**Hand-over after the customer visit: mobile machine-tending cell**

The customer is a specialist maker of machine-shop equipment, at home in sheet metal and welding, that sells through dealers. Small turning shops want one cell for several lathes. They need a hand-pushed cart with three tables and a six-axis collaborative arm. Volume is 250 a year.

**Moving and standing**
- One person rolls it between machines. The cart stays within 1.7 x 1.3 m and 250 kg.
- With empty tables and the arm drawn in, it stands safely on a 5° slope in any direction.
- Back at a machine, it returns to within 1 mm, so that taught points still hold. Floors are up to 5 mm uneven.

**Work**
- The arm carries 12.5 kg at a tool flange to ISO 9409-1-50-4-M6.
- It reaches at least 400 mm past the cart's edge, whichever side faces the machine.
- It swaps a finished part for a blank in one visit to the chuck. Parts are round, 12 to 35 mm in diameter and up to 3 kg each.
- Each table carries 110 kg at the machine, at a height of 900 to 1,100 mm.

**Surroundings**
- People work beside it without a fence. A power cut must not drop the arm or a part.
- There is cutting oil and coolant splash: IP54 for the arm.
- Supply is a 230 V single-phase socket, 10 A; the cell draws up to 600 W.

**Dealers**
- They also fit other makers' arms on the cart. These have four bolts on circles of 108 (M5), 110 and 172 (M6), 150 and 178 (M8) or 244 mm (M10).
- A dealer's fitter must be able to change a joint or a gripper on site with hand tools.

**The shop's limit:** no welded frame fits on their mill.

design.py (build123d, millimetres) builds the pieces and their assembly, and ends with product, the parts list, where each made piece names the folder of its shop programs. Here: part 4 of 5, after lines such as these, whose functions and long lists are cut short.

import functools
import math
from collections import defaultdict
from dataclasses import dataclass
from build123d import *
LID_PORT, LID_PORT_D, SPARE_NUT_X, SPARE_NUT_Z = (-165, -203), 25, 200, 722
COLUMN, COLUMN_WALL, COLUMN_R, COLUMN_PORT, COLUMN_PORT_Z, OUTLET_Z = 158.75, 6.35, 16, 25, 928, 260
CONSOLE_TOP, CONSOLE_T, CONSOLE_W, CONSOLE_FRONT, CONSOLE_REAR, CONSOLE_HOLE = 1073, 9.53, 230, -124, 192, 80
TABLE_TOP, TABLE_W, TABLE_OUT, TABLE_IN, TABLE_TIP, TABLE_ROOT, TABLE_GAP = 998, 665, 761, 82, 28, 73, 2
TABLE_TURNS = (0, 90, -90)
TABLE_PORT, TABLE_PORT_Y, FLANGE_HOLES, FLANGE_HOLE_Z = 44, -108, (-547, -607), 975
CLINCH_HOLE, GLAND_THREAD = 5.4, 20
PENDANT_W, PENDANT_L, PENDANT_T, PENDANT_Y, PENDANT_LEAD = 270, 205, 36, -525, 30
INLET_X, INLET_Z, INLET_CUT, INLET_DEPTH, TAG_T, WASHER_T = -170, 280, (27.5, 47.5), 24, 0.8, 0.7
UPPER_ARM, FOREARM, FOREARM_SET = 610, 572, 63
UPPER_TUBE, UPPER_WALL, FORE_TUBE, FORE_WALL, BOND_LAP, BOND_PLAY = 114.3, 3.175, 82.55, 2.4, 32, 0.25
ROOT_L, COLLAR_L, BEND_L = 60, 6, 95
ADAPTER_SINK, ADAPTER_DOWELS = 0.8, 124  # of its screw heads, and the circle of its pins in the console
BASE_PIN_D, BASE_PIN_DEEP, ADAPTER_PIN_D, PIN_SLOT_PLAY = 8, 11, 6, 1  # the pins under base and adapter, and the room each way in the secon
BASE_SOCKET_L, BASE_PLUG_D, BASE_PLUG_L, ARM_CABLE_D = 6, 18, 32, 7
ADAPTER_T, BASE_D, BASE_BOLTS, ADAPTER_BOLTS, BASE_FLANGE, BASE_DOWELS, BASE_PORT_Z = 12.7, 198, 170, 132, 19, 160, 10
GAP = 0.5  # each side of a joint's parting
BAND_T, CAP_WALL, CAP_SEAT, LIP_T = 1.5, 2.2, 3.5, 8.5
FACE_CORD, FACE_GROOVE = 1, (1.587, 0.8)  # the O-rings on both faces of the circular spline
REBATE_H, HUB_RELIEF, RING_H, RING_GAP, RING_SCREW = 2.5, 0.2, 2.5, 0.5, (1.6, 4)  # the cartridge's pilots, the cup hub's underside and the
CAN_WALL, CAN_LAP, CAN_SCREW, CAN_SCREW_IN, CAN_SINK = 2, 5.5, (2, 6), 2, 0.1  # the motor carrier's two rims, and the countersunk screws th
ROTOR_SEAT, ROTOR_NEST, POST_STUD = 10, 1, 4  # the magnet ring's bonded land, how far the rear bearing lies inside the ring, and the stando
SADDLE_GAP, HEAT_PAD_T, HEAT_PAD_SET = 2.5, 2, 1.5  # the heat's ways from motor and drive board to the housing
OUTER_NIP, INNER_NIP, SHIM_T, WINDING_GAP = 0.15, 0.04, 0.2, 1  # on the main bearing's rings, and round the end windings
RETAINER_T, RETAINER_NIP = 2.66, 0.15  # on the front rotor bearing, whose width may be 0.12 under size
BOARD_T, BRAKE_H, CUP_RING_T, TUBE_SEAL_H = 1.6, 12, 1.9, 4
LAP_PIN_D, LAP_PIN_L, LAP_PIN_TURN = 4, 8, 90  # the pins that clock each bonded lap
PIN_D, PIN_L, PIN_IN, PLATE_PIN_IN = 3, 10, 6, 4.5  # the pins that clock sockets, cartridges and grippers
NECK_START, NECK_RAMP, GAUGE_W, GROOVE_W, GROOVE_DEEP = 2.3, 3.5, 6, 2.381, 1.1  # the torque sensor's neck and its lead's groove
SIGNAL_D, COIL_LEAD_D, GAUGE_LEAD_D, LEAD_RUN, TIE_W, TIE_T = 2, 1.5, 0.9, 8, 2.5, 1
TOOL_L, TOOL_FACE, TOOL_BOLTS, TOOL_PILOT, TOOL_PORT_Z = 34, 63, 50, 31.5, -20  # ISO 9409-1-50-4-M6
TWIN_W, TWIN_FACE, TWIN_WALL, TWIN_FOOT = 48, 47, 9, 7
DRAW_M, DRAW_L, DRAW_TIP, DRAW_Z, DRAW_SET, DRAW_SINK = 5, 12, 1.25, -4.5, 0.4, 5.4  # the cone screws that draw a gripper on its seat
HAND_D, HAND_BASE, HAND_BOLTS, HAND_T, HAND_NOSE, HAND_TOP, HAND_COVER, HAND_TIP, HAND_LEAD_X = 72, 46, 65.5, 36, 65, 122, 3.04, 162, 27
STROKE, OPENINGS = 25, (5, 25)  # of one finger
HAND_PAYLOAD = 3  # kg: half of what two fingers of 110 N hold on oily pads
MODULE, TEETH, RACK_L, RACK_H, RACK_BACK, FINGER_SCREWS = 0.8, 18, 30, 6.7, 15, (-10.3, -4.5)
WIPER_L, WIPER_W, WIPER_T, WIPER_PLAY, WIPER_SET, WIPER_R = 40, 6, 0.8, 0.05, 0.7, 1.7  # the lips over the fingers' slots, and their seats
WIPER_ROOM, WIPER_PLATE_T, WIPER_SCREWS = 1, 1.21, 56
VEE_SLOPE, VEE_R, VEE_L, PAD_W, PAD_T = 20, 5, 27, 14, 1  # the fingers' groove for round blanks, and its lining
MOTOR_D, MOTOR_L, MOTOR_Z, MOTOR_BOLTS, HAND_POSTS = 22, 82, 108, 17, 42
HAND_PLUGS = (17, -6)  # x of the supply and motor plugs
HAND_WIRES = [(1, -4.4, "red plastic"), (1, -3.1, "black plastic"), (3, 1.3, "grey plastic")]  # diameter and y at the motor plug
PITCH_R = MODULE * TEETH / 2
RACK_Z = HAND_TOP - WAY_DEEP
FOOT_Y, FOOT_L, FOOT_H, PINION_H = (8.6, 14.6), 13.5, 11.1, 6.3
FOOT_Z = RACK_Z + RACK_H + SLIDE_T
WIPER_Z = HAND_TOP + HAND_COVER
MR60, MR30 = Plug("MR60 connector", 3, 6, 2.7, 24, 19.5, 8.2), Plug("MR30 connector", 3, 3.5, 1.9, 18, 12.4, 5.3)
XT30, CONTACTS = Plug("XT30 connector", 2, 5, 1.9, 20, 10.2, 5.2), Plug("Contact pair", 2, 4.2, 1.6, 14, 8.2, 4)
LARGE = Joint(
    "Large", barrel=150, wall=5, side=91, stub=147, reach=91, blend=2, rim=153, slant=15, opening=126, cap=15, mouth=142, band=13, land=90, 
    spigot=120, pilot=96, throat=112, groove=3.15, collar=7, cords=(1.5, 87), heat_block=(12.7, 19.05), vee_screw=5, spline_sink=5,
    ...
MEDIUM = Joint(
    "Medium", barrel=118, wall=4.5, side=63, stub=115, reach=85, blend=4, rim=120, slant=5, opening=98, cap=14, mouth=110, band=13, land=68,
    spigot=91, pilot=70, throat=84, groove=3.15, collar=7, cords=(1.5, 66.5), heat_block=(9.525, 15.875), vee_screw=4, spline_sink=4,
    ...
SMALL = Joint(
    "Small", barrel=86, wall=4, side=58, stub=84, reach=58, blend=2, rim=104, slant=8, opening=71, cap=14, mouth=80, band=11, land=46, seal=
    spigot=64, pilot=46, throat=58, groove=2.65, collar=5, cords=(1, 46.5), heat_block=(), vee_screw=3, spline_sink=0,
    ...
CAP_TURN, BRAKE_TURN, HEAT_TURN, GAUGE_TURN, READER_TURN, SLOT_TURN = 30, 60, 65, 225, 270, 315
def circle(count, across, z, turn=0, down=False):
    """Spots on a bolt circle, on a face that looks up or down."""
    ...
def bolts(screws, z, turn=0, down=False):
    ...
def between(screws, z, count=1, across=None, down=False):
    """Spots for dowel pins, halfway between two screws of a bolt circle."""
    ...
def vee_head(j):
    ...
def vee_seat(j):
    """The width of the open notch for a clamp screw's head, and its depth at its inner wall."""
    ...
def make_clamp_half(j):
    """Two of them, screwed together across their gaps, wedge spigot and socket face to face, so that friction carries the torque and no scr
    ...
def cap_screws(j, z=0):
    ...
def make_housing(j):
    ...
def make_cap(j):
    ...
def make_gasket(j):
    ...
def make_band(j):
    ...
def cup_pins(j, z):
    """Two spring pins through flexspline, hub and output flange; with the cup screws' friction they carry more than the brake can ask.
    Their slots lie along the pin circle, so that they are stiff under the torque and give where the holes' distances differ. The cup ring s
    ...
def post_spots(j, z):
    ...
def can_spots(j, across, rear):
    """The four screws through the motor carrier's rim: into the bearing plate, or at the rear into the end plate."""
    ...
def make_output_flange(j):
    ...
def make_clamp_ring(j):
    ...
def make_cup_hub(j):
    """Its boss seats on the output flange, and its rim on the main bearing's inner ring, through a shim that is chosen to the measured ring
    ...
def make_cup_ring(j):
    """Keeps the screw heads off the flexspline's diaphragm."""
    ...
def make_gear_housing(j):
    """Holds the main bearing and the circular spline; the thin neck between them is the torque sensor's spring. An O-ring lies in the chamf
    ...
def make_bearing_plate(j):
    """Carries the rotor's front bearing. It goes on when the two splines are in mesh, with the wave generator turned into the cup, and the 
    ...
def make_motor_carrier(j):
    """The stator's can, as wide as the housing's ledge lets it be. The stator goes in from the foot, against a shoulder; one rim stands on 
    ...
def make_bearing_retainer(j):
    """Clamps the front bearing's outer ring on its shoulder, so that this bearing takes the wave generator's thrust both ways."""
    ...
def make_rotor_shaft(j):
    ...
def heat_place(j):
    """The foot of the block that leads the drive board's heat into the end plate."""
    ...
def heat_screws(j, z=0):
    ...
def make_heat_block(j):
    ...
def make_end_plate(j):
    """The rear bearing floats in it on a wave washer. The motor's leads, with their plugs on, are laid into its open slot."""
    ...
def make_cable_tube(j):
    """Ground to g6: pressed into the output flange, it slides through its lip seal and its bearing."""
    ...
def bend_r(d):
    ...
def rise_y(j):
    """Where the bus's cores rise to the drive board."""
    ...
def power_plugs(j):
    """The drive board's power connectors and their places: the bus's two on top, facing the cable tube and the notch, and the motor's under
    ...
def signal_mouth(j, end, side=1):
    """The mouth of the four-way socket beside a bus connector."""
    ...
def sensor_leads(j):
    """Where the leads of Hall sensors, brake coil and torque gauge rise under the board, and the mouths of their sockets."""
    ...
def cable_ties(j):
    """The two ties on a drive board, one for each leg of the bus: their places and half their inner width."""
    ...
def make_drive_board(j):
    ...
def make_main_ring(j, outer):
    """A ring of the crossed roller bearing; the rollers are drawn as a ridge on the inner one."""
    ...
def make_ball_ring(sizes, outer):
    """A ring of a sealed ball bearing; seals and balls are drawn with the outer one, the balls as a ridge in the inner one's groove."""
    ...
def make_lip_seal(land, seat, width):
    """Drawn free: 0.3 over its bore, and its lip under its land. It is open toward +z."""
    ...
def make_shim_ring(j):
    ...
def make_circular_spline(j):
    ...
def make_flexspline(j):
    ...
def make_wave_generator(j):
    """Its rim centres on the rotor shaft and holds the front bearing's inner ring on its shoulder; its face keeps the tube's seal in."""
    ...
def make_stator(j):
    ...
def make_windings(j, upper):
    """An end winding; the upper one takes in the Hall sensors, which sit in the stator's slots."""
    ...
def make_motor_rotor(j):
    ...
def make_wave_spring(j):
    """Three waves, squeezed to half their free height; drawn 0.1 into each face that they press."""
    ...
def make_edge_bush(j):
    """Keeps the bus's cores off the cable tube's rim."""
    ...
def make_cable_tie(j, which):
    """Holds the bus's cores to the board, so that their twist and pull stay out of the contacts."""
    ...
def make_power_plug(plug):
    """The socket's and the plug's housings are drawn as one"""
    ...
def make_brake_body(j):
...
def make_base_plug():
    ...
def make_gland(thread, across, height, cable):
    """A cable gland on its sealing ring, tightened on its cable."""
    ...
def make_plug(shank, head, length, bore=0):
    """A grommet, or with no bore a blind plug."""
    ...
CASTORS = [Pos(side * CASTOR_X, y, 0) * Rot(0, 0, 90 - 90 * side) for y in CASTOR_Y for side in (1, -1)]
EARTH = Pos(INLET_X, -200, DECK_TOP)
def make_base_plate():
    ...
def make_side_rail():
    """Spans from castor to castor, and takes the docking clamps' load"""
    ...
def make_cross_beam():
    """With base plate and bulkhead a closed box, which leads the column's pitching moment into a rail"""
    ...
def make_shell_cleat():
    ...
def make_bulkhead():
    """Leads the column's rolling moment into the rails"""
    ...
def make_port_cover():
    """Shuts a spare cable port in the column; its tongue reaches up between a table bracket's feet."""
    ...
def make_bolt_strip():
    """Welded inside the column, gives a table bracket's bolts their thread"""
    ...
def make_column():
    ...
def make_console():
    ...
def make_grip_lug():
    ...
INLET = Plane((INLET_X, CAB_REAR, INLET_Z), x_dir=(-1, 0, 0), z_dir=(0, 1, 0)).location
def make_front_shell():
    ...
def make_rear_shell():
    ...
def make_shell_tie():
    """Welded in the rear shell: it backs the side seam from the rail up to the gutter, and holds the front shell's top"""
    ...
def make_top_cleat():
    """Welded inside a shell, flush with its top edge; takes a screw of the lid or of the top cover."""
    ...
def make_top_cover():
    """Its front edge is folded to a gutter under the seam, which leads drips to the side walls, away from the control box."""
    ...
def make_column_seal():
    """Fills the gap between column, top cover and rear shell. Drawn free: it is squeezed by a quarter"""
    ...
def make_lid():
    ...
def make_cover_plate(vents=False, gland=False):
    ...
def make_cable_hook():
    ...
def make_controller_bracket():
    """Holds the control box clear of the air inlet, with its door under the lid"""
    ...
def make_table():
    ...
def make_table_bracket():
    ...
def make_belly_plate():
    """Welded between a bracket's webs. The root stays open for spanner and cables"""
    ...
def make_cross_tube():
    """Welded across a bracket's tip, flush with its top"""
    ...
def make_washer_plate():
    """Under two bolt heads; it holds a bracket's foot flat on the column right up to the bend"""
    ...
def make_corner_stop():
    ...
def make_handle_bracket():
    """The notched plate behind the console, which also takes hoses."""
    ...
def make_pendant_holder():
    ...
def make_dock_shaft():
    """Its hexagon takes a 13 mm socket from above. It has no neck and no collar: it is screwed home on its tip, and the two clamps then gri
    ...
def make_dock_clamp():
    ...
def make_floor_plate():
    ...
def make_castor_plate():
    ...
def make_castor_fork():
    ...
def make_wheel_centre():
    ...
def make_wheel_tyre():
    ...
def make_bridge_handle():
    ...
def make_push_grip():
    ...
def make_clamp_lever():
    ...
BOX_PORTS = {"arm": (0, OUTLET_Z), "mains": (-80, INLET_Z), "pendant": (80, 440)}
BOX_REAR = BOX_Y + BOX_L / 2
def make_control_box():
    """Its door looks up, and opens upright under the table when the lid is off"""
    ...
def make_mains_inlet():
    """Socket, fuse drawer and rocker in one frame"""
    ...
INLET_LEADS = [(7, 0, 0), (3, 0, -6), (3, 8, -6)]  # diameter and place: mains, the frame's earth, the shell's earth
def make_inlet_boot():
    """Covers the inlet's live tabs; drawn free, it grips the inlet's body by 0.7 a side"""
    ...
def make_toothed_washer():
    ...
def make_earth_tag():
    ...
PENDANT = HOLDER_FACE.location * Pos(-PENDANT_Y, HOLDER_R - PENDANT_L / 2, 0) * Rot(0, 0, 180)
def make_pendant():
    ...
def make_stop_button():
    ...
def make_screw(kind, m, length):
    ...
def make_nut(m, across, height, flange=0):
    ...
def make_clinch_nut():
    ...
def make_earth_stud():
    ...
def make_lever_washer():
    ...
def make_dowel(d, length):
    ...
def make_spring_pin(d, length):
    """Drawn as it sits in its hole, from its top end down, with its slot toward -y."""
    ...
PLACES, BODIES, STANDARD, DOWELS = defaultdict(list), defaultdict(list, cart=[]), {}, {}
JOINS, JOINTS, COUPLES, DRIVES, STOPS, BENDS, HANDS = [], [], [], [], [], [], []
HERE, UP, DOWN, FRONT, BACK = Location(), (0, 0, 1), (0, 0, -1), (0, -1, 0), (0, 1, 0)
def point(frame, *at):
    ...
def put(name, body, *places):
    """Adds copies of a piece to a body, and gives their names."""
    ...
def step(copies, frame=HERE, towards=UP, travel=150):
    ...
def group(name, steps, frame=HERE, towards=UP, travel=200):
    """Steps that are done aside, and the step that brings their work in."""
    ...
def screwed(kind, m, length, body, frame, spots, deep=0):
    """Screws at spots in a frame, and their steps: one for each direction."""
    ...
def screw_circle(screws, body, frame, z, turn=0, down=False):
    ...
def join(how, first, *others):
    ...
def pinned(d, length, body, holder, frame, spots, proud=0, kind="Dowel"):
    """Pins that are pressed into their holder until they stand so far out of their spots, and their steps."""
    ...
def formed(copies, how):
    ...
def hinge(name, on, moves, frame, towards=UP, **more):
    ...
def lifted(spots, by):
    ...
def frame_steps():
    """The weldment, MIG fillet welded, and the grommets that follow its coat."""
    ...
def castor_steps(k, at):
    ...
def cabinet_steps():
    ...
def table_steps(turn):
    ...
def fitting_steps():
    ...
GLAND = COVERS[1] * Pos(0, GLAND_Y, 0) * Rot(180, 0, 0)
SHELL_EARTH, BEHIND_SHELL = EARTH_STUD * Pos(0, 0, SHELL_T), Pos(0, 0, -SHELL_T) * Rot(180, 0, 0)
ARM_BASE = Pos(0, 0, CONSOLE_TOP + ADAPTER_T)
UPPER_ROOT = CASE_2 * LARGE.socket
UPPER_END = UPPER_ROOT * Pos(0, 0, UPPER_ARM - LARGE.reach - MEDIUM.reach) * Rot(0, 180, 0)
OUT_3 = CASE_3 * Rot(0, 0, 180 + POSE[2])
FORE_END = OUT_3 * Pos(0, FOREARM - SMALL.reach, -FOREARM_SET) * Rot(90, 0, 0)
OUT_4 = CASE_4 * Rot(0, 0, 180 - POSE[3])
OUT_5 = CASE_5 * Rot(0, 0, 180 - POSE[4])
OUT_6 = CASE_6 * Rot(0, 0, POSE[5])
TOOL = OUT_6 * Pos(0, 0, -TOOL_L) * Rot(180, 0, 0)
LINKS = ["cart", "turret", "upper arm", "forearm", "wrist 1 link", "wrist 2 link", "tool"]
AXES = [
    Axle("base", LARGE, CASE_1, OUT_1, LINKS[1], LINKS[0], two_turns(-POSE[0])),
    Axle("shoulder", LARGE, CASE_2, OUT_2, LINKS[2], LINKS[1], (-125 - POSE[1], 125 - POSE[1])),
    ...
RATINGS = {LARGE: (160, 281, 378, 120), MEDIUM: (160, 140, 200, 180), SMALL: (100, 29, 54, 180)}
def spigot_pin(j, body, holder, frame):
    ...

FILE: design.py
def joint_steps(axle):
    """Builds one joint aside, from the output back. The circular spline is meshed with the round cup in plain view, and the wave generator is then turned in by its free shaft.
    The magnet ring is bonded on once the spline's screws are tight.
    Both encoder rings are set at their reading gap, over a feeler; the absolute one is zeroed at the end. The motor's leads are plugged in before the housing goes on."""
    j, name, case, out, rotor_body, body = axle.size, axle.name, axle.case, axle.out, f"{axle.name} rotor", axle.case_body
    fixed = lambda piece, at=HERE: put(f"{j.name} {piece}", body, case * at)
    output = lambda piece, at=HERE: put(f"{j.name} {piece}", axle.out_body, out * at)
    spinning = lambda piece, at=HERE: put(f"{j.name} {piece}", rotor_body, case * at)
    behind, ahead = (functools.partial(step, frame=case, towards=side, travel=j.rim) for side in (UP, DOWN))

    flange, tube, hub, cup, output_ring, main_inner, shim, bush = map(output, ("output flange", "cable tube", "cup hub", "flexspline", "output encoder ring", "main bearing inner ring", "shim ring", "edge bush"))
    shaft, magnets, wave, disc, rotor_ring = map(spinning, ("rotor shaft", "motor rotor", "wave generator", "brake disc", "rotor encoder ring"))
    cover, carrier, stator, gear_housing, clamp, spline, main_outer, housing, filler = map(fixed, (
        "bearing plate", "motor carrier", "motor stator", "gear housing", "clamp ring", "circular spline", "main bearing outer ring", "housing", "gap filler"))
    front, rear = (spinning(f"{end} bearing inner ring", Pos(0, 0, z)) + fixed(f"{end} bearing outer ring", Pos(0, 0, z)) for end, z in (("front", j.z_front), ("rear", j.z_rear)))
    inner = spinning("tube bearing outer ring", Pos(0, 0, j.z_inner)) + output("tube bearing inner ring", Pos(0, 0, j.z_inner))
    seal, tube_seal = fixed("lip seal", Pos(0, 0, GAP)), spinning("tube seal", Pos(0, 0, j.z_carrier + TUBE_SEAL_H) * Rot(180, 0, 0))
    mouth_ring, ledge_ring = (fixed("housing O-ring", Pos(0, 0, z + 0.4 * j.cords[0])) for z in (j.z_main, j.z_ledge))
    web_ring, cover_ring = (fixed("spline O-ring", Pos(0, 0, z)) for z in (j.z_spline - FACE_GROOVE[1] / 2, j.z_carrier + FACE_GROOVE[1] / 2))
    gauge, reader, board = fixed("torque gauge", Rot(0, 0, GAUGE_TURN - 5)), fixed("encoder reader", Rot(0, 0, READER_TURN)), fixed("drive board", Pos(0, 0, j.z_board))
    can_screws = functools.partial(screwed, "ISO10642", *CAN_SCREW, body, case)
    posts = put(f"Standoff M3x{j.post}", body, *[case * spot for spot in post_spots(j, j.z_brake)])
    # The last joint passes no power on, and has no connector toward its tube.
    plugs = {end: put(plug.name, body, case * at) for end, (plug, at) in power_plugs(j).items() if end != "tube" or axle is not AXES[-1]}
    join("press", tube, flange, bush)
    join("glue", shaft, magnets)
    join("press", shaft, front[:1], rear[:1], inner[:1], tube_seal)
    join("glue", carrier, stator)
    join("glue", gear_housing, gauge)
    join("glue", housing, filler)
    join("press", clamp, seal)
    join("solder", board, reader, *plugs.values())

    steps = [behind(flange), behind(tube), *group(f"{name} seal", [behind(clamp), ahead(seal)], case), behind(main_inner + main_outer), behind(mouth_ring), behind(shim), behind(hub),
             *pinned(*j.cup_pins[:2], axle.out_body, flange, out, cup_pins(j, j.z_cup), 2.8, "Spring pin"), *screwed("ISO10642", *j.hub_screws[1:3], axle.out_body, out, bolts(j.hub_screws, j.z_cup + 0.95)),
             behind(cup), behind(output("cup ring", Pos(0, 0, j.z_cup + 3))), *screw_circle(j.cup_screws, axle.out_body, out, j.z_cup + 3 + CUP_RING_T)]
    sensor = [behind(gear_housing), formed(gauge, "wound"), *pinned(PIN_D, PIN_L, body, gear_housing, case, between(j.mouth_screws, j.z_ledge), PIN_L - PIN_IN),
              *pinned(PIN_D, j.spline_pin, body, gear_housing, case, between(j.spline_screws, j.z_spline), j.spline[1] + PLATE_PIN_IN), behind(web_ring)]
    rotor = [behind(cover), ahead(cover_ring), behind(front), behind(fixed("bearing retainer", Pos(0, 0, j.z_retainer))),
             *screwed("ISO10642", *j.retainer_screws[1:3], body, case, bolts(j.retainer_screws, j.z_retainer + RETAINER_T - 0.05)),
             *group(f"{name} shaft", [behind(shaft), ahead(inner), ahead(tube_seal), behind(rear)], case), ahead(wave), *screw_circle(j.wave_screws, rotor_body, case, j.z_spline, down=True)]
    steps += [*group(f"{name} sensor", sensor, case), behind(spline), *group(rotor_body, rotor, case), *screw_circle(j.spline_screws, body, case, j.z_heads), behind(magnets),
              *group(f"{name} stator", [behind(carrier), ahead(stator + fixed("lower winding") + fixed("upper winding"))], case),
              *can_screws(can_spots(j, j.shell - 2 * CAN_SINK, rear=False)), behind(fixed("wave spring"))]
    end_plate = [behind(fixed("end plate"))]
    if j.heat_block:
        block, pad = fixed("heat block", heat_place(j)), fixed("heat pad", heat_place(j) * Pos(0, 0, j.post - HEAT_PAD_SET))
        join("glue", block, pad)
        end_plate = group(f"{name} end plate", [*end_plate, behind(block), *screwed("ISO10642", 3, 10, body, case * heat_place(j), heat_screws(j, -3.95)), behind(pad)], case)
    drive = [behind(board), ahead(reader), *(ahead(plug) if end == "motor" else behind(plug) for end, plug in plugs.items())]
    steps += [*end_plate, *can_screws(can_spots(j, j.shell - 2 * CAN_SINK, rear=True)), behind(posts), behind(fixed("brake body") + disc), *screw_circle(j.brake_screws, body, case, j.z_brake + BRAKE_H, BRAKE_TURN),
              behind(rotor_ring), *screwed("ISO4026", *RING_SCREW, rotor_body, case, ring_screws(j, False, RING_SCREW[1]), j.rings[1] / 4),
              behind(output_ring), *screwed("ISO4026", *RING_SCREW, axle.out_body, out, ring_screws(j, True, RING_SCREW[1]), j.rings[0] / 4),
              behind(bush), *group(f"{name} board", drive, case), *screwed("ISO7380", 3, 6, body, case, post_spots(j, j.z_board + BOARD_T)),
              behind(ledge_ring), behind(housing), *screw_circle(j.mouth_screws, body, case, j.z_clamp, down=True), formed(filler, "poured"), *spigot_pin(j, axle.out_body, flange, out)]

    ratio, rated, peak, speed = RATINGS[j]
    case_moves = LINKS.index(axle.case_body) > LINKS.index(axle.out_body)
    hinge(name, *((axle.out_body, axle.case_body) if case_moves else (axle.case_body, axle.out_body)), case * Pos(0, 0, j.z_main + j.main[2] / 2), range=list(axle.limits))
    hinge(rotor_body, axle.case_body, rotor_body, case * Pos(0, 0, j.z_motor))
    COUPLES.append({"follows": rotor_body, "drive": name, "ratio": ratio if case_moves else -ratio, "between": wave + cup, "unit": True})
    DRIVES.append({"joint": name, "by": stator + magnets, "rated": rated, "peak": peak, "speed": speed, "brake": True})
    return steps


def cap_steps(axle):
    """Once the arm stands and the bus is plugged in from joint to joint, its cores are tied down and each joint is shut."""
    j, body, seat = axle.size, axle.case_body, axle.case * axle.size.seat
    ties = [formed(put(f"{j.name} {tie}", body, axle.case * Pos(0, 0, j.z_board) * at), "tied") for tie, (at, _) in cable_ties(j).items()]
    return [*ties, step(put(f"{j.name} cap gasket", body, seat), seat, travel=30),
            step(put(f"{j.name} cap", body, seat), seat, travel=30), *screwed("ISO4762", 3, 8, body, seat, cap_screws(j, CAP_SEAT))]


def socket_steps(j, frame, body, socket, spigot):
    """The two halves of a socket's clamp, their screws, and the band that is stretched over them."""
    sides = [frame * Rot(0, 0, turn) for turn in (90, 270)]
    halves = [put(f"{j.name} clamp half", body, side) for side in sides]
    for half in halves:
        join("clamp", half, [socket, spigot])
    screws = [s for side in sides for s in screwed("ISO4762", j.vee_screw, 4 * j.vee_screw, body, side, [vee_head(j)], vee_seat(j)[1])]
    return [*(step(half, side, BACK, j.stub / 2) for half, side in zip(halves, sides)), *screws, formed(put(f"{j.name} band", body, frame), "opened")]


def last(name):
    """The latest copy of a piece."""
    return f"{name}-{len(PLACES[name])}"


def gripper_steps(name, at, turn, opening):
    hand, pinion_body = at * Rot(0, 0, turn), f"{name} pinion"
    angle = -math.degrees(opening / PITCH_R)
    shaft, motor = put("Gear motor shaft", pinion_body, hand * Pos(0, 0, MOTOR_Z) * Rot(0, 0, 90 + angle)), put("Gear motor", "tool", hand * Pos(0, 0, MOTOR_Z))
    pinion = put("Pinion", pinion_body, hand * Pos(0, 0, RACK_Z + 0.2) * Rot(0, 0, 90 + angle))
    body, cover = put("Gripper body", "tool", hand), put("Gripper cover", "tool", hand * Pos(0, 0, HAND_TOP))
    top, slots = put("Wiper plate", "tool", hand * Pos(0, 0, WIPER_Z)), [hand * Pos(0, 0, WIPER_Z - WIPER_SET) * middle for middle in foot_paths()]
    wipers = [put(f"{name.capitalize()} {side} wiper", "tool", *slots) for side in ("outer", "inner")]
    join("glue", shaft, pinion)
    join("glue", cover, *wipers)
    hinge(name, "tool", pinion_body, hand * Pos(0, 0, MOTOR_Z), DOWN, range=[angle, math.degrees(STROKE / PITCH_R) + angle])
    DRIVES.append({"joint": name, "by": motor + shaft, "rated": 2, "peak": 3, "speed": 350, "brake": True})
    steps, fingers = [step(body), step(motor + shaft, hand, DOWN), *screwed("ISO4762", 2.5, 8, "tool", hand, circle(2, MOTOR_BOLTS, MOTOR_Z + 3)), step(pinion, hand, travel=30)], []
    for k, side in enumerate((0, 180), 1):
        finger, slide = f"{name} finger {k}", hand * Rot(0, 0, side) * Pos(opening, 0, 0)
        rack, blade, pad = put("Rack", finger, slide * Pos(0, 0, RACK_Z)), put("Finger", finger, slide), put("Finger pad", finger, slide)
        join("glue", blade, pad)
        steps += [step(rack, hand, travel=30), step(put("Slide plate", finger, slide * Pos(0, 0, RACK_Z + RACK_H)), hand, travel=30)]
        (screws,) = screwed("ISO4762", 3, 16, finger, slide, [Pos(x, sum(FOOT_Y) / 2, FOOT_Z + FOOT_H) for x in FINGER_SCREWS])
        fingers += [*group(finger, [step(blade), step(pad, slide, (-1, 0, 0), 10)], hand, travel=50), screws]
        hinge(finger, "tool", finger, slide * Pos(0, sum(FOOT_Y) / 2, RACK_Z + 4), (1, 0, 0), type="slide", range=[-opening, STROKE - opening])
        COUPLES.append({"follows": finger, "drive": name, "ratio": math.radians(PITCH_R), "between": rack + pinion})
        BENDS.extend([side[k - 1], copy] for side in wipers for copy in blade + screws["put"])
        STOPS.extend({"joint": finger, "at": end, "between": blade + cover} for end in (-opening, STROKE - opening))
    steps += [step(cover, hand, travel=30), *screwed("ISO10642", 3, 8, "tool", hand, circle(2, 40, WIPER_Z - 0.05)), *(step(side, hand, travel=30) for side in wipers), step(top, hand, travel=30),
              *screwed("ISO7380", 3, 10, "tool", hand, circle(2, WIPER_SCREWS, WIPER_Z + WIPER_PLATE_T)), *fingers]
    HANDS.append({"on": body[0], "at": point(hand, 0, 0, HAND_TIP - VEE_L / 2), "payload_kg": HAND_PAYLOAD})
    for port in grease_ports():
        steps.append(step(plug := put("Grease plug", "tool", hand * port), hand * port, travel=10))
        join("press", body, plug)
    posts, board = circle(2, HAND_POSTS, 6, 45), at * hand_board()
    unit = [step(put("Gripper base", "tool", at)), step(put("Standoff M3x10", "tool", *[board * spot for spot in posts]), at, travel=50),
            step(put("Gripper board", "tool", board * Pos(0, 0, 16)), at, travel=50), *screwed("ISO7380", 3, 6, "tool", board, lifted(posts, 10 + BOARD_T), HAND_BASE),
            *group(f"{name} drive", steps, at, travel=30), *screwed("ISO4762", 3, 10, "tool", hand, hand_screws())]
    return [*group(name, unit, at, travel=20), *(step(put("Cone screw M5x12", "tool", at * spot), at * spot, travel=DRAW_L + 4) for spot in draw_screws())]


def link_steps(name, tube, ends, sizes, frame):
    """An arm tube is bonded on its two ends, and pinned to both while the epoxy is wet."""
    join("glue", tube, *ends)
    pins = [s for end, spot in zip(ends, tube_pins(*sizes)) for s in pinned(LAP_PIN_D, LAP_PIN_L, name, end, frame, [spot], -0.2)]
    return [step(ends[0]), step(tube, frame), step(ends[1], frame), *pins]


def arm_steps():
    adapter, base, port = put("Adapter plate", "cart", Pos(0, 0, CONSOLE_TOP)), put("Arm base", "cart", ARM_BASE), ARM_BASE * base_port()
    steps = [*pinned(ADAPTER_PIN_D, 14, "cart", [last("Console")], HERE, adapter_dowels(CONSOLE_TOP), 7),
             *group("adapter", [step(adapter), *pinned(BASE_PIN_D, 20, "cart", adapter, ARM_BASE, circle(2, BASE_DOWELS, 0, 90), 9)]),
             *screwed("ISO10642", 8, 20, "cart", ARM_BASE, circle(4, ADAPTER_BOLTS, -ADAPTER_SINK - 0.05)), step(base), *screwed("ISO4762", 8, 25, "cart", ARM_BASE, circle(4, BASE_BOLTS, 13, 45)),
             step(put("Base socket", "cart", port), port, travel=20), step(put("Base plug", "cart", port * Pos(0, 0, BASE_SOCKET_L)), port, travel=20)]
    for axle, socket in zip(AXES[:2], ("Arm base-1", "Large housing-1")):
        steps += group(f"{axle.name} joint", joint_steps(axle), axle.out, travel=40) + socket_steps(LARGE, axle.out, axle.out_body, socket, last("Large output flange"))

    along = UPPER_ROOT * Pos(0, 0, ROOT_L)
    root, tube, end = put("Upper arm root", "upper arm", UPPER_ROOT), put("Upper arm tube", "upper arm", along), put("Upper arm end", "upper arm", UPPER_END)
    link = link_steps("upper arm", tube, (root, end), (UPPER_TUBE, UPPER_TUBE_L), along) + spigot_pin(LARGE, "upper arm", root, UPPER_ROOT) + spigot_pin(MEDIUM, "upper arm", end, UPPER_END)
    steps += group("upper arm", link, UPPER_ROOT, travel=40) + socket_steps(LARGE, UPPER_ROOT, "upper arm", last("Large housing"), *root)
    steps += group("elbow joint", joint_steps(AXES[2]), UPPER_END, DOWN, 40) + socket_steps(MEDIUM, UPPER_END, "upper arm", last("Medium housing"), *end)

    along = OUT_3 * BEND_END
    bend, tube, end = put("Forearm bend", "forearm", OUT_3), put("Forearm tube", "forearm", along), put("Forearm end", "forearm", FORE_END)
    link = link_steps("forearm", tube, (bend, end), (FORE_TUBE, FORE_TUBE_L), along) + spigot_pin(SMALL, "forearm", end, FORE_END)
    steps += group("forearm", link, OUT_3, DOWN, 40) + socket_steps(MEDIUM, OUT_3, "forearm", *bend, last("Medium output flange"))
    for axle, socket, spigot in zip(AXES[3:], (FORE_END, OUT_4, OUT_5), (*end, "Small output flange-1", "Small output flange-2")):
        steps += group(f"{axle.name} joint", joint_steps(axle), socket, DOWN, 40) + socket_steps(SMALL, socket, axle.case_body, last("Small housing"), spigot)

    steps += [step(flange := put("Tool flange", "tool", OUT_6), TOOL, travel=30), *socket_steps(SMALL, OUT_6, "tool", *flange, last("Small output flange")),
              *pinned(6, 14, "tool", flange, TOOL, circle(1, TOOL_BOLTS, 0, -90), 6.5)]
    steps += [step(put("Tool socket", "tool", OUT_6 * port), OUT_6 * port, travel=20) for port in tool_ports()]
    steps += [s for axle in AXES for s in cap_steps(axle)]
    steps += [step(twin := put("Twin bracket", "tool", TOOL), TOOL, travel=30), *screwed("ISO4762", 6, 16, "tool", TOOL, circle(4, TOOL_BOLTS, TWIN_FOOT, 45))]
    for name, face, turn, opening in zip(("gripper 1", "gripper 2"), twin_faces(), (0, 90), OPENINGS):
        steps += pinned(PIN_D, PIN_L, "tool", twin, TOOL * face, hand_pin(0), PIN_L - PIN_IN) + gripper_steps(name, TOOL * face, turn, opening)
    return steps


ORDER = [*frame_steps(), *(s for k, at in enumerate(CASTORS, 1) for s in castor_steps(k, at)), *cabinet_steps(), *(s for turn in TABLE_TURNS for s in table_steps(turn)), *fitting_steps(), *arm_steps()]


# ---------------------------------------------------------------- cables
def on(body, frame, *points):
    return [(body, Vector(point(frame, *p))) for p in points]


def cable(d, corners, finish="black rubber"):
    """A cable along straight runs, whose corners are bent to a little over three diameters."""
    runs = [(b - a).normalized() for (_, a), (_, b) in zip(corners, corners[1:])]
    through = [(*corners[0], runs[0])]
    for (body, at), before, after in zip(corners[1:], runs, runs[1:]):
        back = bend_r(d) * math.tan(math.radians(before.get_angle(after)) / 2)
        through += [(body, at - before * back, before), (body, at + after * back, after)] if back > 0.05 else [(body, at, after)]
    through.append((*corners[-1], runs[-1]))
    return {"d": d, "finish": finish, "through": [[body, [round(v, 2) for v in at], [round(v, 4) for v in along]] for body, at, along in through]}


def hanging(d, points, finish):
    """A free cable through points."""
    points = [Vector(p) for p in points]
    ways = [points[1] - points[0], *(b - a for a, b in zip(points, points[2:])), points[-1] - points[-2]]
    return {"d": d, "finish": finish, "through": [["cart", list(at), list(along.normalized())] for at, along in zip(points, ways)]}


LANES = {-1: "red plastic", 0: "black plastic", 1: "violet plastic"}  # the bus's cores lie side by side: +48 V, 0 V and the CAN pair


def tube_leg(axle, lane, signal=False, turn=180):
    """From the drive board, under the cable tie and down the cable tube, in which the cores twist with the joint. They leave it side by side, ranged along `turn` in the output's frame."""
    j, across = axle.size, lane * axle.size.lane
    z, (x, y, low) = j.z_board + BOARD_T + j.bus_plug.height / 2, signal_mouth(j, "tube", lane).position
    start = [(x, y, low), (x + 4, y, low), (x + 8, across, z)] if signal else [(-j.tie_r - 5, across, z)]
    twist, top = ((axle.case.inverse() * axle.out).orientation.Z + turn + 90) % 360 - 180, j.z_tube - 12
    inside = [corner for k in range(5) for corner in on(axle.out_body if k > 2 else axle.case_body, axle.case * Rot(0, 0, twist * k / 4), (0, across, top + (j.z_floor + 2 - top) * k / 4))]
    return on(axle.case_body, axle.case, *start, (0, across, z)) + inside


def side_leg(axle, lane, signal=False):
    """From the drive board, under the side tie and along the motor, through a slack loop that takes up the twist, and out through the side socket."""
    j, across, (plug, at) = axle.size, -lane * axle.size.lane, power_plugs(axle.size)["side"]
    x, y, z = (signal_mouth(j, "side") if signal else at * Pos(plug.length, (lane + 0.5) * j.lane, plug.height / 2)).position
    down, loop = j.shell / 2 + 2.5, 2 * bend_r(max(j.core, SIGNAL_D)) + 1
    slack = [(across, down, j.z_brake + 6), (across, down, j.side - loop), (across, down + loop, j.side - loop), (across, down + loop, j.side)]
    return on(axle.case_body, axle.case, (x, y, z), (x, math.sqrt(rise_y(j) ** 2 - x ** 2), z), *slack, (across, j.reach - 2, j.side))


def bus_cables(lane):
    """One core of the bus, from the base's socket to wrist 3."""
    base, shoulder, elbow, wrist_1, wrist_2, wrist_3 = AXES
    tube, side = (functools.partial(leg, lane=lane, signal=lane > 0) for leg in (tube_leg, side_leg))
    inlet = on("cart", ARM_BASE, (9 - BASE_D / 2, lane * LARGE.lane, BASE_PORT_Z), (0, lane * LARGE.lane, BASE_PORT_Z))
    upper_arm = on("upper arm", UPPER_ROOT, (0, 2 * lane * LARGE.lane, UPPER_TUBE_L / 2))
    forearm = on("forearm", OUT_3, (-lane * MEDIUM.lane, 0, 25 - FOREARM_SET), (-lane * MEDIUM.lane, 40, -FOREARM_SET))
    links = [(LARGE, inlet + tube(base, turn=90)[::-1]), (LARGE, side(base) + tube(shoulder)[::-1]), (MEDIUM, side(shoulder) + upper_arm + side(elbow)[::-1]),
             (SMALL, tube(elbow) + forearm + side(wrist_1)[::-1]), (SMALL, tube(wrist_1) + side(wrist_2)[::-1]), (SMALL, tube(wrist_2) + side(wrist_3)[::-1])]
    return [cable(SIGNAL_D if lane > 0 else j.core, corners, LANES[lane]) for j, corners in links]


def joint_cables(axle):
    """Three phase wires, Hall sensors, brake coil and torque gauge, each to its level socket under the board."""
    j, at, (plug, pins) = axle.size, functools.partial(on, axle.case_body, axle.case), power_plugs(axle.size)["motor"]
    slot, cables = Rot(0, 0, SLOT_TURN), []
    foot = lambda across: point(slot, j.motor[3] / 2 + 2.5, across, j.z_plate - WINDING_GAP)
    for k, y in enumerate(plug.ys[::-1]):
        across = SIGNAL_D + 0.75 - j.slot / 2 + (k + 0.5) * (j.phase + 0.1)
        near, end = (point(pins, plug.length + run, y, plug.height / 2) for run in (2 * j.phase + 0.5, 0))
        cables.append(cable(j.phase, at(foot(across), point(slot, j.lead_r, across, end[2]), near, end), "orange plastic"))
    hall, coil, gauge = ([point(spot, 0, 0, 0) for spot in lead] for lead in sensor_leads(j).values())
    groove = [point(Rot(0, 0, GAUGE_TURN), j.shell / 2 - GROOVE_DEEP + 0.55, 0, z) for z in (j.z_gauge + GAUGE_W, j.z_brake + 3)]
    return [*cables, cable(SIGNAL_D, at(foot(SIGNAL_D / 2 + 0.75 - j.slot / 2), *hall), "grey plastic"), cable(COIL_LEAD_D, at((*coil[0][:2], j.z_brake + BRAKE_H), *coil), "blue plastic"),
            cable(GAUGE_LEAD_D, at(*groove, (*gauge[0][:2], j.z_brake + BRAKE_H), *gauge), "yellow plastic")]


def gripper_cables(side, face):
    """From wrist 3's board to a tool socket; the outside lead, potted into the gripper's base; the motor's two wires, and the lead of its brake and encoder."""
    hand = TOOL * face * hand_board()
    plug = on("tool", TOOL, (side * 47, 0, -TOOL_L - TOOL_PORT_Z + 5.5), (side * 47, 0, 1))
    return [cable(SIGNAL_D, tube_leg(AXES[5], -side, signal=True) + on("tool", OUT_6, (side * SMALL.lane, 0, TOOL_PORT_Z), (side * (SMALL.stub / 2 - 12), 0, TOOL_PORT_Z))),
            cable(3, plug + on("tool", hand, (HAND_LEAD_X + 0.3, 0, -14), (HAND_LEAD_X, 0, 21), (HAND_PLUGS[0], 0, 21))),
            *(cable(d, on("tool", hand, (HAND_PLUGS[1], y, MOTOR_Z - MOTOR_L), (HAND_PLUGS[1], y, 16 + BOARD_T)), finish) for d, y, finish in HAND_WIRES)]


def pendant_cable():
    """Hangs in a loop beside the cabinet, and runs through its gland to the control box."""
    start, gland, (x, z) = point(PENDANT, -PENDANT_W / 2 - 22, PENDANT_LEAD, PENDANT_T / 2), point(GLAND, 0, 0, -7), BOX_PORTS["pendant"]
    loop = [start, (start[0], -715, start[2]), (492, -764, 888), (470, -794, 860), (435, -796, 802), (400, -764, 742), (376, -670, 675), (350, -527, 642), (330, -319, 632), (325, -190, 640), (335, -100, 654), (316, *gland[1:]), gland]
    outside = hanging(9, loop, "#ececec plastic")
    inside = cable(9, on("cart", HERE, gland, (200, *gland[1:]), (200, gland[1], z), (x + 60, -105, z), (x, -105, z), (x, BOX_REAR + 34, z)))
    return outside | {"through": outside["through"][:-1] + inside["through"]}

def all_cables():
    """The arm's cable is threaded from the control box with its base plug on, which passes every grommet."""
    cart, plugs, (tail, _, port_z) = functools.partial(on, "cart", HERE), BOX_REAR + 34, point(ARM_BASE * base_port(), 0, 0, BASE_SOCKET_L + BASE_PLUG_L)
    rise, loop = TABLE_PORT_Y - 4, tail - bend_r(ARM_CABLE_D) - 3
    supply = cart((0, plugs, OUTLET_Z), (0, 0, OUTLET_Z), (0, 0, COLUMN_PORT_Z), (rise, 0, COLUMN_PORT_Z), (rise, 0, TABLE_TOP + 6), (loop, 0, 1050), (loop, 0, port_z), (tail, 0, port_z))
    mains, inlet = BOX_PORTS["mains"], functools.partial(on, "cart", INLET)
    (live, *at), (earth, *to_frame), (_, *to_shell) = INLET_LEADS
    return [
        cable(ARM_CABLE_D, supply, "#d8d8d8 plastic"),
        *(c for lane in LANES for c in bus_cables(lane)),
        *(c for axle in AXES for c in joint_cables(axle)),
        *(c for side, face in zip((1, -1), twin_faces()) for c in gripper_cables(side, face)),
        pendant_cable(),
        cable(live, inlet((*at, -INLET_DEPTH)) + cart((INLET_X, -118, INLET_Z), (mains[0], -118, INLET_Z), (mains[0], plugs, INLET_Z))),
        cable(earth, inlet((*to_frame, -INLET_DEPTH), (*to_frame, -235)) + on("cart", EARTH, (0, 40, 3.2), (0, 14, 3.2)), "green plastic"),
        cable(earth, inlet((*to_shell, -INLET_DEPTH), (*to_shell, -70)) + on("cart", SHELL_EARTH, (0, 56, 68), (0, 56, 3.2), (0, 14, 3.2)), "green plastic"),
    ]


def copies(name, piece):
    return [at * piece for at in PLACES[name]]


def pose(*angles):
    return dict(zip((axle.name for axle in AXES), angles))


SHOW = [
    {"move": {**pose(0, 3.7, 1.5, 5.2, 0, 0), "gripper 1": 80}, "seconds": 0.5},
    {"move": {"gripper 1": 0}, "seconds": 0.4},
    {"move": pose(32, -8, -10, -42, 41, 60), "seconds": 0.7},
    {"move": pose(107, 35, -75, -40, 0, 180), "seconds": 1.1},
    {"move": {"gripper 2": -160}, "seconds": 0.7},
    {"move": pose(193.8, -10.3, 1.8, -15.8, -26.6, 150), "seconds": 1.1},
    {"move": pose(193.8, 0.9, 8, 1.7, -26.6, 150), "seconds": 0.4},
    {"move": {"gripper 2": -80}, "seconds": 0.4},
    {"move": pose(193.8, -10.3, 1.8, -15.8, -26.6, 150), "seconds": 0.3},
    {"move": {**pose(0, 0, 0, 0, 0, 0), "gripper 2": 0}, "seconds": 1.8},
]

if __name__ == "__main__":
    assembly = Compound(children=[
        *copies("Base plate", make_base_plate()),  # Base plate
        *copies("Column", make_column()),  # Column
        *copies("Bulkhead", make_bulkhead()),  # Bulkhead
        *copies("Console", make_console()),  # Console
        *copies("Handle bracket", make_handle_bracket()),  # Handle bracket
        *copies("Bolt strip", make_bolt_strip()),  # Bolt strip
        *copies("Side rail", make_side_rail()),  # Side rail
        *copies("Cross beam", make_cross_beam()),  # Cross beam
        *copies("Shell cleat", make_shell_cleat()),  # Shell cleat
        *copies("Grip lug", make_grip_lug()),  # Grip lug
        *copies("Grommet", make_plug(COLUMN_PORT + 0.4, 29, 9, bore=19)),  # Grommet
        *copies("Castor plate", make_castor_plate()),  # Castor plate
        *copies("Castor fork", make_castor_fork()),  # Castor fork
        *copies("Castor wheel", make_wheel_centre()),  # Castor wheel
        *copies("Castor tyre", make_wheel_tyre()),  # Castor tyre
        *copies("Toothed washer", make_toothed_washer()),  # Toothed washer
        *copies("Earth tag", make_earth_tag()),  # Earth tag
        *copies("Rear shell", make_rear_shell()),  # Rear shell
        *copies("Shell tie", make_shell_tie()),  # Shell tie
        *copies("Top cleat", make_top_cleat()),  # Top cleat
        *copies("Earth stud", make_earth_stud()),  # Earth stud
        *copies("Mains inlet", make_mains_inlet()),  # Mains inlet
        *copies("Inlet boot", make_inlet_boot()),  # Inlet boot
        *copies("Clinch nut", make_clinch_nut()),  # Clinch nut
        *copies("Nut M3", make_nut(3, 5.5, 2.4)),  # Nut M3
        *copies("Flange nut M6", make_nut(6, 10, 6, flange=14.2)),  # Flange nut M6
        *copies("Dock clamp", make_dock_clamp()),  # Dock clamp
        *copies("Lever washer", make_lever_washer()),  # Lever washer
        *copies("Clamp lever", make_clamp_lever()),  # Clamp lever
        *copies("Docking shaft", make_dock_shaft()),  # Docking shaft
        *copies("Floor plate", make_floor_plate()),  # Floor plate
        *copies("Cover plate", make_cover_plate()),  # Cover plate
        *copies("Gland plate", make_cover_plate(gland=True)),  # Gland plate
        *copies("Pendant gland", make_gland(GLAND_THREAD, 25, 27, 9)),  # Pendant gland
        *copies("Gland nut", make_nut(GLAND_THREAD, 26, 5)),  # Gland nut
        *copies("Vent plate", make_cover_plate(vents=True)),  # Vent plate
        *copies("Cable hook", make_cable_hook()),  # Cable hook
        *copies("Controller bracket", make_controller_bracket()),  # Controller bracket
        *copies("Control box", make_control_box()),  # Control box
        *copies("Top cover", make_top_cover()),  # Top cover
        *copies("Column seal", make_column_seal()),  # Column seal
        *copies("Front shell", make_front_shell()),  # Front shell
        *copies("Lid", make_lid()),  # Lid
        *copies("Blind grommet", make_plug(LID_PORT_D + 0.4, 30, 4)),  # Blind grommet
        *copies("Bridge handle", make_bridge_handle()),  # Bridge handle
        *copies("Table bracket", make_table_bracket()),  # Table bracket
        *copies("Belly plate", make_belly_plate()),  # Belly plate
        *copies("Cross tube", make_cross_tube()),  # Cross tube
        *copies("Washer plate", make_washer_plate()),  # Washer plate
        *copies("Table", make_table()),  # Table
        *copies("Table grommet", make_plug(TABLE_PORT + 0.4, 50, 9, bore=38)),  # Table grommet
        *copies("Corner stop", make_corner_stop()),  # Corner stop
        *copies("Port cover", make_port_cover()),  # Port cover
        *copies("Push grip", make_push_grip()),  # Push grip
        *copies("Pendant holder", make_pendant_holder()),  # Pendant holder
        *copies("Teach pendant", make_pendant()),  # Teach pendant
        *copies("Stop button", make_stop_button()),  # Stop button
        *copies("Adapter plate", make_adapter_plate()),  # Adapter plate
        *copies("Arm base", make_arm_base()),  # Arm base
        *copies("Base socket", make_base_socket()),  # Base socket
        *copies("Base plug", make_base_plug()),  # Base plug
        *copies("Large output flange", make_output_flange(LARGE)),  # Large output flange
        *copies("Large cable tube", make_cable_tube(LARGE)),  # Large cable tube
        *copies("Large cup hub", make_cup_hub(LARGE)),  # Large cup hub
        *copies("Large flexspline", make_flexspline(LARGE)),  # Large flexspline
        *copies("Large output encoder ring", make_encoder_ring(LARGE, True)),  # Large output encoder ring
        *copies("Large main bearing inner ring", make_main_ring(LARGE, False)),  # Large main bearing inner ring
        *copies("Large rotor shaft", make_rotor_shaft(LARGE)),  # Large rotor shaft
        *copies("Large motor rotor", make_motor_rotor(LARGE)),  # Large motor rotor
        *copies("Large wave generator", make_wave_generator(LARGE)),  # Large wave generator
        *copies("Large brake disc", make_brake_disc(LARGE)),  # Large brake disc
        *copies("Large rotor encoder ring", make_encoder_ring(LARGE, False)),  # Large rotor encoder ring
        *copies("Large tube bearing inner ring", make_ball_ring(LARGE.inner, False)),  # Large tube bearing inner ring
        *copies("Large tube bearing outer ring", make_ball_ring(LARGE.inner, True)),  # Large tube bearing outer ring
        *copies("Large tube seal", make_lip_seal(LARGE.tube[0], LARGE.tube[2], TUBE_SEAL_H)),  # Large tube seal
        *copies("Large edge bush", make_edge_bush(LARGE)),  # Large edge bush
        *copies("Large shim ring", make_shim_ring(LARGE)),  # Large shim ring
        *copies("Large cup ring", make_cup_ring(LARGE)),  # Large cup ring
        *copies("Large bearing plate", make_bearing_plate(LARGE)),  # Large bearing plate
        *copies("Large motor carrier", make_motor_carrier(LARGE)),  # Large motor carrier
        *copies("Large bearing retainer", make_bearing_retainer(LARGE)),  # Large bearing retainer
        *copies("Large motor stator", make_stator(LARGE)),  # Large motor stator
        *copies("Large gear housing", make_gear_housing(LARGE)),  # Large gear housing
        *copies("Large clamp ring", make_clamp_ring(LARGE)),  # Large clamp ring
        *copies("Large lip seal", make_lip_seal(LARGE.land, LARGE.seal_seat, LARGE.seal)),  # Large lip seal
        *copies("Large circular spline", make_circular_spline(LARGE)),  # Large circular spline
        *copies("Large spline O-ring", make_o_ring(LARGE.cords[1], FACE_CORD)),  # Large spline O-ring
        *copies("Large housing O-ring", make_o_ring(LARGE.main[1], LARGE.cords[0])),  # Large housing O-ring
        *copies("Large main bearing outer ring", make_main_ring(LARGE, True)),  # Large main bearing outer ring
        *copies("Large front bearing inner ring", make_ball_ring(LARGE.front, False)),  # Large front bearing inner ring
        *copies("Large front bearing outer ring", make_ball_ring(LARGE.front, True)),  # Large front bearing outer ring
        *copies("Large rear bearing inner ring", make_ball_ring(LARGE.rear, False)),  # Large rear bearing inner ring
        *copies("Large rear bearing outer ring", make_ball_ring(LARGE.rear, True)),  # Large rear bearing outer ring
        *copies("Large torque gauge", make_torque_gauge(LARGE)),  # Large torque gauge
        *copies("Large encoder reader", make_encoder_reader(LARGE)),  # Large encoder reader
        *copies("Large drive board", make_drive_board(LARGE)),  # Large drive board
        *copies("Large cable tie", make_cable_tie(LARGE, "cable tie")),  # Large cable tie
        *copies("Large side tie", make_cable_tie(LARGE, "side tie")),  # Large side tie
        *copies("Large lower winding", make_windings(LARGE, False)),  # Large lower winding
        *copies("Large upper winding", make_windings(LARGE, True)),  # Large upper winding
        *copies("Large wave spring", make_wave_spring(LARGE)),  # Large wave spring
        *copies("Large end plate", make_end_plate(LARGE)),  # Large end plate
        *copies("Large heat block", make_heat_block(LARGE)),  # Large heat block
        *copies("Large heat pad", make_heat_pad(LARGE)),  # Large heat pad
        *copies("Large brake body", make_brake_body(LARGE)),  # Large brake body
        *copies("Large housing", make_housing(LARGE)),  # Large housing
        *copies("Large gap filler", make_gap_filler(LARGE)),  # Large gap filler
        *copies("Large cap gasket", make_gasket(LARGE)),  # Large cap gasket
        *copies("Large cap", make_cap(LARGE)),  # Large cap
        *copies("Large clamp half", make_clamp_half(LARGE)),  # Large clamp half
        *copies("Large band", make_band(LARGE)),  # Large band
        *copies("Upper arm root", make_upper_arm_root()),  # Upper arm root
        *copies("Upper arm tube", make_arm_tube(UPPER_TUBE, UPPER_WALL, UPPER_TUBE_L)),  # Upper arm tube
        *copies("Upper arm end", make_tube_end(MEDIUM, UPPER_TUBE, UPPER_WALL)),  # Upper arm end
        *copies("Medium output flange", make_output_flange(MEDIUM)),  # Medium output flange
        *copies("Medium cable tube", make_cable_tube(MEDIUM)),  # Medium cable tube
        *copies("Medium cup hub", make_cup_hub(MEDIUM)),  # Medium cup hub
        *copies("Medium flexspline", make_flexspline(MEDIUM)),  # Medium flexspline
        *copies("Medium output encoder ring", make_encoder_ring(MEDIUM, True)),  # Medium output encoder ring
        *copies("Medium main bearing inner ring", make_main_ring(MEDIUM, False)),  # Medium main bearing inner ring
        *copies("Medium rotor shaft", make_rotor_shaft(MEDIUM)),  # Medium rotor shaft
        *copies("Medium motor rotor", make_motor_rotor(MEDIUM)),  # Medium motor rotor
        *copies("Medium wave generator", make_wave_generator(MEDIUM)),  # Medium wave generator
        *copies("Medium brake disc", make_brake_disc(MEDIUM)),  # Medium brake disc
        *copies("Medium rotor encoder ring", make_encoder_ring(MEDIUM, False)),  # Medium rotor encoder ring
        *copies("Medium tube bearing inner ring", make_ball_ring(MEDIUM.inner, False)),  # Medium tube bearing inner ring
        *copies("Medium tube bearing outer ring", make_ball_ring(MEDIUM.inner, True)),  # Medium tube bearing outer ring
        *copies("Medium tube seal", make_lip_seal(MEDIUM.tube[0], MEDIUM.tube[2], TUBE_SEAL_H)),  # Medium tube seal
        *copies("Medium edge bush", make_edge_bush(MEDIUM)),  # Medium edge bush
        *copies("Medium shim ring", make_shim_ring(MEDIUM)),  # Medium shim ring
        *copies("Medium cup ring", make_cup_ring(MEDIUM)),  # Medium cup ring
        *copies("Medium bearing plate", make_bearing_plate(MEDIUM)),  # Medium bearing plate
        *copies("Medium motor carrier", make_motor_carrier(MEDIUM)),  # Medium motor carrier
        *copies("Medium bearing retainer", make_bearing_retainer(MEDIUM)),  # Medium bearing retainer
        *copies("Medium motor stator", make_stator(MEDIUM)),  # Medium motor stator
        *copies("Medium gear housing", make_gear_housing(MEDIUM)),  # Medium gear housing
        *copies("Medium clamp ring", make_clamp_ring(MEDIUM)),  # Medium clamp ring
        *copies("Medium lip seal", make_lip_seal(MEDIUM.land, MEDIUM.seal_seat, MEDIUM.seal)),  # Medium lip seal
        *copies("Medium circular spline", make_circular_spline(MEDIUM)),  # Medium circular spline
        *copies("Medium spline O-ring", make_o_ring(MEDIUM.cords[1], FACE_CORD)),  # Medium spline O-ring
        *copies("Medium housing O-ring", make_o_ring(MEDIUM.main[1], MEDIUM.cords[0])),  # Medium housing O-ring
        *copies("Medium main bearing outer ring", make_main_ring(MEDIUM, True)),  # Medium main bearing outer ring
        *copies("Medium front bearing inner ring", make_ball_ring(MEDIUM.front, False)),  # Medium front bearing inner ring
        *copies("Medium front bearing outer ring", make_ball_ring(MEDIUM.front, True)),  # Medium front bearing outer ring
        *copies("Medium rear bearing inner ring", make_ball_ring(MEDIUM.rear, False)),  # Medium rear bearing inner ring
        *copies("Medium rear bearing outer ring", make_ball_ring(MEDIUM.rear, True)),  # Medium rear bearing outer ring
        *copies("Medium torque gauge", make_torque_gauge(MEDIUM)),  # Medium torque gauge
        *copies("Medium encoder reader", make_encoder_reader(MEDIUM)),  # Medium encoder reader
        *copies("Medium drive board", make_drive_board(MEDIUM)),  # Medium drive board
        *copies("Medium cable tie", make_cable_tie(MEDIUM, "cable tie")),  # Medium cable tie
        *copies("Medium side tie", make_cable_tie(MEDIUM, "side tie")),  # Medium side tie
        *copies("Medium lower winding", make_windings(MEDIUM, False)),  # Medium lower winding
        *copies("Medium upper winding", make_windings(MEDIUM, True)),  # Medium upper winding
        *copies("Medium wave spring", make_wave_spring(MEDIUM)),  # Medium wave spring
        *copies("Medium end plate", make_end_plate(MEDIUM)),  # Medium end plate
        *copies("Medium heat block", make_heat_block(MEDIUM)),  # Medium heat block
        *copies("Medium heat pad", make_heat_pad(MEDIUM)),  # Medium heat pad
        *copies("Medium brake body", make_brake_body(MEDIUM)),  # Medium brake body
        *copies("Medium housing", make_housing(MEDIUM)),  # Medium housing
        *copies("Medium gap filler", make_gap_filler(MEDIUM)),  # Medium gap filler
        *copies("Medium cap gasket", make_gasket(MEDIUM)),  # Medium cap gasket
        *copies("Medium cap", make_cap(MEDIUM)),  # Medium cap
        *copies("Medium clamp half", make_clamp_half(MEDIUM)),  # Medium clamp half
        *copies("Medium band", make_band(MEDIUM)),  # Medium band
        *copies("Forearm bend", make_forearm_bend()),  # Forearm bend
        *copies("Forearm tube", make_arm_tube(FORE_TUBE, FORE_WALL, FORE_TUBE_L)),  # Forearm tube
        *copies("Forearm end", make_tube_end(SMALL, FORE_TUBE, FORE_WALL, -LAP_PIN_TURN)),  # Forearm end
        *copies("Small output flange", make_output_flange(SMALL)),  # Small output flange
        *copies("Small cable tube", make_cable_tube(SMALL)),  # Small cable tube
        *copies("Small cup hub", make_cup_hub(SMALL)),  # Small cup hub
        *copies("Small flexspline", make_flexspline(SMALL)),  # Small flexspline
        *copies("Small output encoder ring", make_encoder_ring(SMALL, True)),  # Small output encoder ring
        *copies("Small main bearing inner ring", make_main_ring(SMALL, False)),  # Small main bearing inner ring
        *copies("Small rotor shaft", make_rotor_shaft(SMALL)),  # Small rotor shaft
        *copies("Small motor rotor", make_motor_rotor(SMALL)),  # Small motor rotor
        *copies("Small wave generator", make_wave_generator(SMALL)),  # Small wave generator
        *copies("Small brake disc", make_brake_disc(SMALL)),  # Small brake disc
        *copies("Small rotor encoder ring", make_encoder_ring(SMALL, False)),  # Small rotor encoder ring
        *copies("Small tube bearing inner ring", make_ball_ring(SMALL.inner, False)),  # Small tube bearing inner ring
        *copies("Small tube bearing outer ring", make_ball_ring(SMALL.inner, True)),  # Small tube bearing outer ring
        *copies("Small tube seal", make_lip_seal(SMALL.tube[0], SMALL.tube[2], TUBE_SEAL_H)),  # Small tube seal
        *copies("Small edge bush", make_edge_bush(SMALL)),  # Small edge bush
        *copies("Small shim ring", make_shim_ring(SMALL)),  # Small shim ring
        *copies("Small cup ring", make_cup_ring(SMALL)),  # Small cup ring
        *copies("Small bearing plate", make_bearing_plate(SMALL)),  # Small bearing plate
        *copies("Small motor carrier", make_motor_carrier(SMALL)),  # Small motor carrier
        *copies("Small bearing retainer", make_bearing_retainer(SMALL)),  # Small bearing retainer
        *copies("Small motor stator", make_stator(SMALL)),  # Small motor stator
        *copies("Small gear housing", make_gear_housing(SMALL)),  # Small gear housing
        *copies("Small clamp ring", make_clamp_ring(SMALL)),  # Small clamp ring
        *copies("Small lip seal", make_lip_seal(SMALL.land, SMALL.seal_seat, SMALL.seal)),  # Small lip seal
        *copies("Small circular spline", make_circular_spline(SMALL)),  # Small circular spline
        *copies("Small spline O-ring", make_o_ring(SMALL.cords[1], FACE_CORD)),  # Small spline O-ring
        *copies("Small housing O-ring", make_o_ring(SMALL.main[1], SMALL.cords[0])),  # Small housing O-ring
        *copies("Small main bearing outer ring", make_main_ring(SMALL, True)),  # Small main bearing outer ring
        *copies("Small front bearing inner ring", make_ball_ring(SMALL.front, False)),  # Small front bearing inner ring
        *copies("Small front bearing outer ring", make_ball_ring(SMALL.front, True)),  # Small front bearing outer ring
        *copies("Small rear bearing inner ring", make_ball_ring(SMALL.rear, False)),  # Small rear bearing inner ring
        *copies("Small rear bearing outer ring", make_ball_ring(SMALL.rear, True)),  # Small rear bearing outer ring
        *copies("Small torque gauge", make_torque_gauge(SMALL)),  # Small torque gauge
        *copies("Small encoder reader", make_encoder_reader(SMALL)),  # Small encoder reader
        *copies("Small drive board", make_drive_board(SMALL)),  # Small drive board
        *copies("Small cable tie", make_cable_tie(SMALL, "cable tie")),  # Small cable tie
        *copies("Small side tie", make_cable_tie(SMALL, "side tie")),  # Small side tie
        *copies("Small lower winding", make_windings(SMALL, False)),  # Small lower winding
        *copies("Small upper winding", make_windings(SMALL, True)),  # Small upper winding
        *copies("Small wave spring", make_wave_spring(SMALL)),  # Small wave spring
        *copies("Small end plate", make_end_plate(SMALL)),  # Small end plate
        *copies("Small brake body", make_brake_body(SMALL)),  # Small brake body
        *copies("Small housing", make_housing(SMALL)),  # Small housing
        *copies("Small gap filler", make_gap_filler(SMALL)),  # Small gap filler
        *copies("Small cap gasket", make_gasket(SMALL)),  # Small cap gasket
        *copies("Small cap", make_cap(SMALL)),  # Small cap
        *copies("Small clamp half", make_clamp_half(SMALL)),  # Small clamp half
        *copies("Small band", make_band(SMALL)),  # Small band
        *copies("Standoff M3x22", make_standoff(LARGE.post, POST_STUD)),  # Standoff M3x22
        *copies("Standoff M3x20", make_standoff(SMALL.post, POST_STUD)),  # Standoff M3x20
        *copies("MR60 connector", make_power_plug(MR60)),  # MR60 connector
        *copies("MR30 connector", make_power_plug(MR30)),  # MR30 connector
        *copies("XT30 connector", make_power_plug(XT30)),  # XT30 connector
        *copies("Contact pair", make_power_plug(CONTACTS)),  # Contact pair
        *copies("Tool flange", make_tool_flange()),  # Tool flange
        *copies("Tool socket", make_tool_socket()),  # Tool socket
        *copies("Twin bracket", make_twin_bracket()),  # Twin bracket
        *copies("Gear motor shaft", make_gear_motor_shaft()),  # Gear motor shaft
        *copies("Gear motor", make_gear_motor()),  # Gear motor
        *copies("Pinion", make_pinion()),  # Pinion
        *copies("Gripper body", make_gripper_body()),  # Gripper body
        *copies("Gripper cover", make_gripper_cover()),  # Gripper cover
        *copies("Gripper 1 outer wiper", make_wiper(OPENINGS[0], 1)),  # Gripper 1 outer wiper
        *copies("Gripper 1 inner wiper", make_wiper(OPENINGS[0], -1)),  # Gripper 1 inner wiper
        *copies("Gripper 2 outer wiper", make_wiper(OPENINGS[1], 1)),  # Gripper 2 outer wiper
        *copies("Gripper 2 inner wiper", make_wiper(OPENINGS[1], -1)),  # Gripper 2 inner wiper
        *copies("Wiper plate", make_wiper_plate()),  # Wiper plate
        *copies("Rack", make_rack()),  # Rack
        *copies("Finger", make_finger()),  # Finger
        *copies("Finger pad", make_finger_pad()),  # Finger pad
        *copies("Cross finger", make_finger(across=True)),  # Cross finger
        *copies("Cross pad", make_finger_pad(across=True)),  # Cross pad
        *copies("Slide plate", make_slide_plate()),  # Slide plate
        *copies("Grease plug", make_plug(7.2, 11, 2.6)),  # Grease plug
        *copies("Gripper base", make_gripper_base()),  # Gripper base
        *copies("Standoff M3x10", make_standoff(10, 6)),  # Standoff M3x10
        *copies("Gripper board", make_gripper_board()),  # Gripper board
        *copies("Dowel 3x10", make_dowel(3, 10)),  # Dowel 3x10
        *copies("Dowel 3x16", make_dowel(3, 16)),  # Dowel 3x16
        *copies("Dowel 3x20", make_dowel(3, 20)),  # Dowel 3x20
        *copies("Dowel 3x24", make_dowel(3, 24)),  # Dowel 3x24
        *copies("Dowel 4x8", make_dowel(4, 8)),  # Dowel 4x8
        *copies("Dowel 6x14", make_dowel(6, 14)),  # Dowel 6x14
        *copies("Dowel 8x20", make_dowel(8, 20)),  # Dowel 8x20
        *copies("Spring pin 3x12", make_spring_pin(3, 12)),  # Spring pin 3x12
        *copies("Spring pin 4x16", make_spring_pin(4, 16)),  # Spring pin 4x16
        *copies("Spring pin 5x20", make_spring_pin(5, 20)),  # Spring pin 5x20
        *copies("Countersunk screw M2x6", make_screw("ISO10642", *CAN_SCREW)),  # Countersunk screw M2x6
        *copies("Countersunk screw M3x8", make_screw("ISO10642", 3, 8)),  # Countersunk screw M3x8
        *copies("Countersunk screw M3x10", make_screw("ISO10642", 3, 10)),  # Countersunk screw M3x10
        *copies("Countersunk screw M4x8", make_screw("ISO10642", 4, 8)),  # Countersunk screw M4x8
        *copies("Countersunk screw M4x12", make_screw("ISO10642", 4, 12)),  # Countersunk screw M4x12
        *copies("Countersunk screw M5x16", make_screw("ISO10642", 5, 16)),  # Countersunk screw M5x16
        *copies("Countersunk screw M8x20", make_screw("ISO10642", 8, 20)),  # Countersunk screw M8x20
        *copies("Hex bolt M8x12", make_screw("ISO4017", 8, 12)),  # Hex bolt M8x12
        *copies("Hex bolt M10x30", make_screw("ISO4017", 10, 30)),  # Hex bolt M10x30
        *copies("Cap screw M2.5x8", make_screw("ISO4762", 2.5, 8)),  # Cap screw M2.5x8

        *copies("Cap screw M2.5x12", make_screw("ISO4762", 2.5, 12)),  # Cap screw M2.5x12
        *copies("Cap screw M2.5x16", make_screw("ISO4762", 2.5, 16)),  # Cap screw M2.5x16
        *copies("Cap screw M3x8", make_screw("ISO4762", 3, 8)),  # Cap screw M3x8
        *copies("Cap screw M3x10", make_screw("ISO4762", 3, 10)),  # Cap screw M3x10
        *copies("Cap screw M3x12", make_screw("ISO4762", 3, 12)),  # Cap screw M3x12
        *copies("Cap screw M3x16", make_screw("ISO4762", 3, 16)),  # Cap screw M3x16
        *copies("Cap screw M3x20", make_screw("ISO4762", 3, 20)),  # Cap screw M3x20
        *copies("Cap screw M4x16", make_screw("ISO4762", 4, 16)),  # Cap screw M4x16
        *copies("Cap screw M4x20", make_screw("ISO4762", 4, 20)),  # Cap screw M4x20
        *copies("Cap screw M4x25", make_screw("ISO4762", 4, 25)),  # Cap screw M4x25
        *copies("Cap screw M5x16", make_screw("ISO4762", 5, 16)),  # Cap screw M5x16
        *copies("Cap screw M5x20", make_screw("ISO4762", 5, 20)),  # Cap screw M5x20
        *copies("Cap screw M5x25", make_screw("ISO4762", 5, 25)),  # Cap screw M5x25
        *copies("Cap screw M5x30", make_screw("ISO4762", 5, 30)),  # Cap screw M5x30
        *copies("Cap screw M6x12", make_screw("ISO4762", 6, 12)),  # Cap screw M6x12
        *copies("Cap screw M6x16", make_screw("ISO4762", 6, 16)),  # Cap screw M6x16
        *copies("Cap screw M6x20", make_screw("ISO4762", 6, 20)),  # Cap screw M6x20
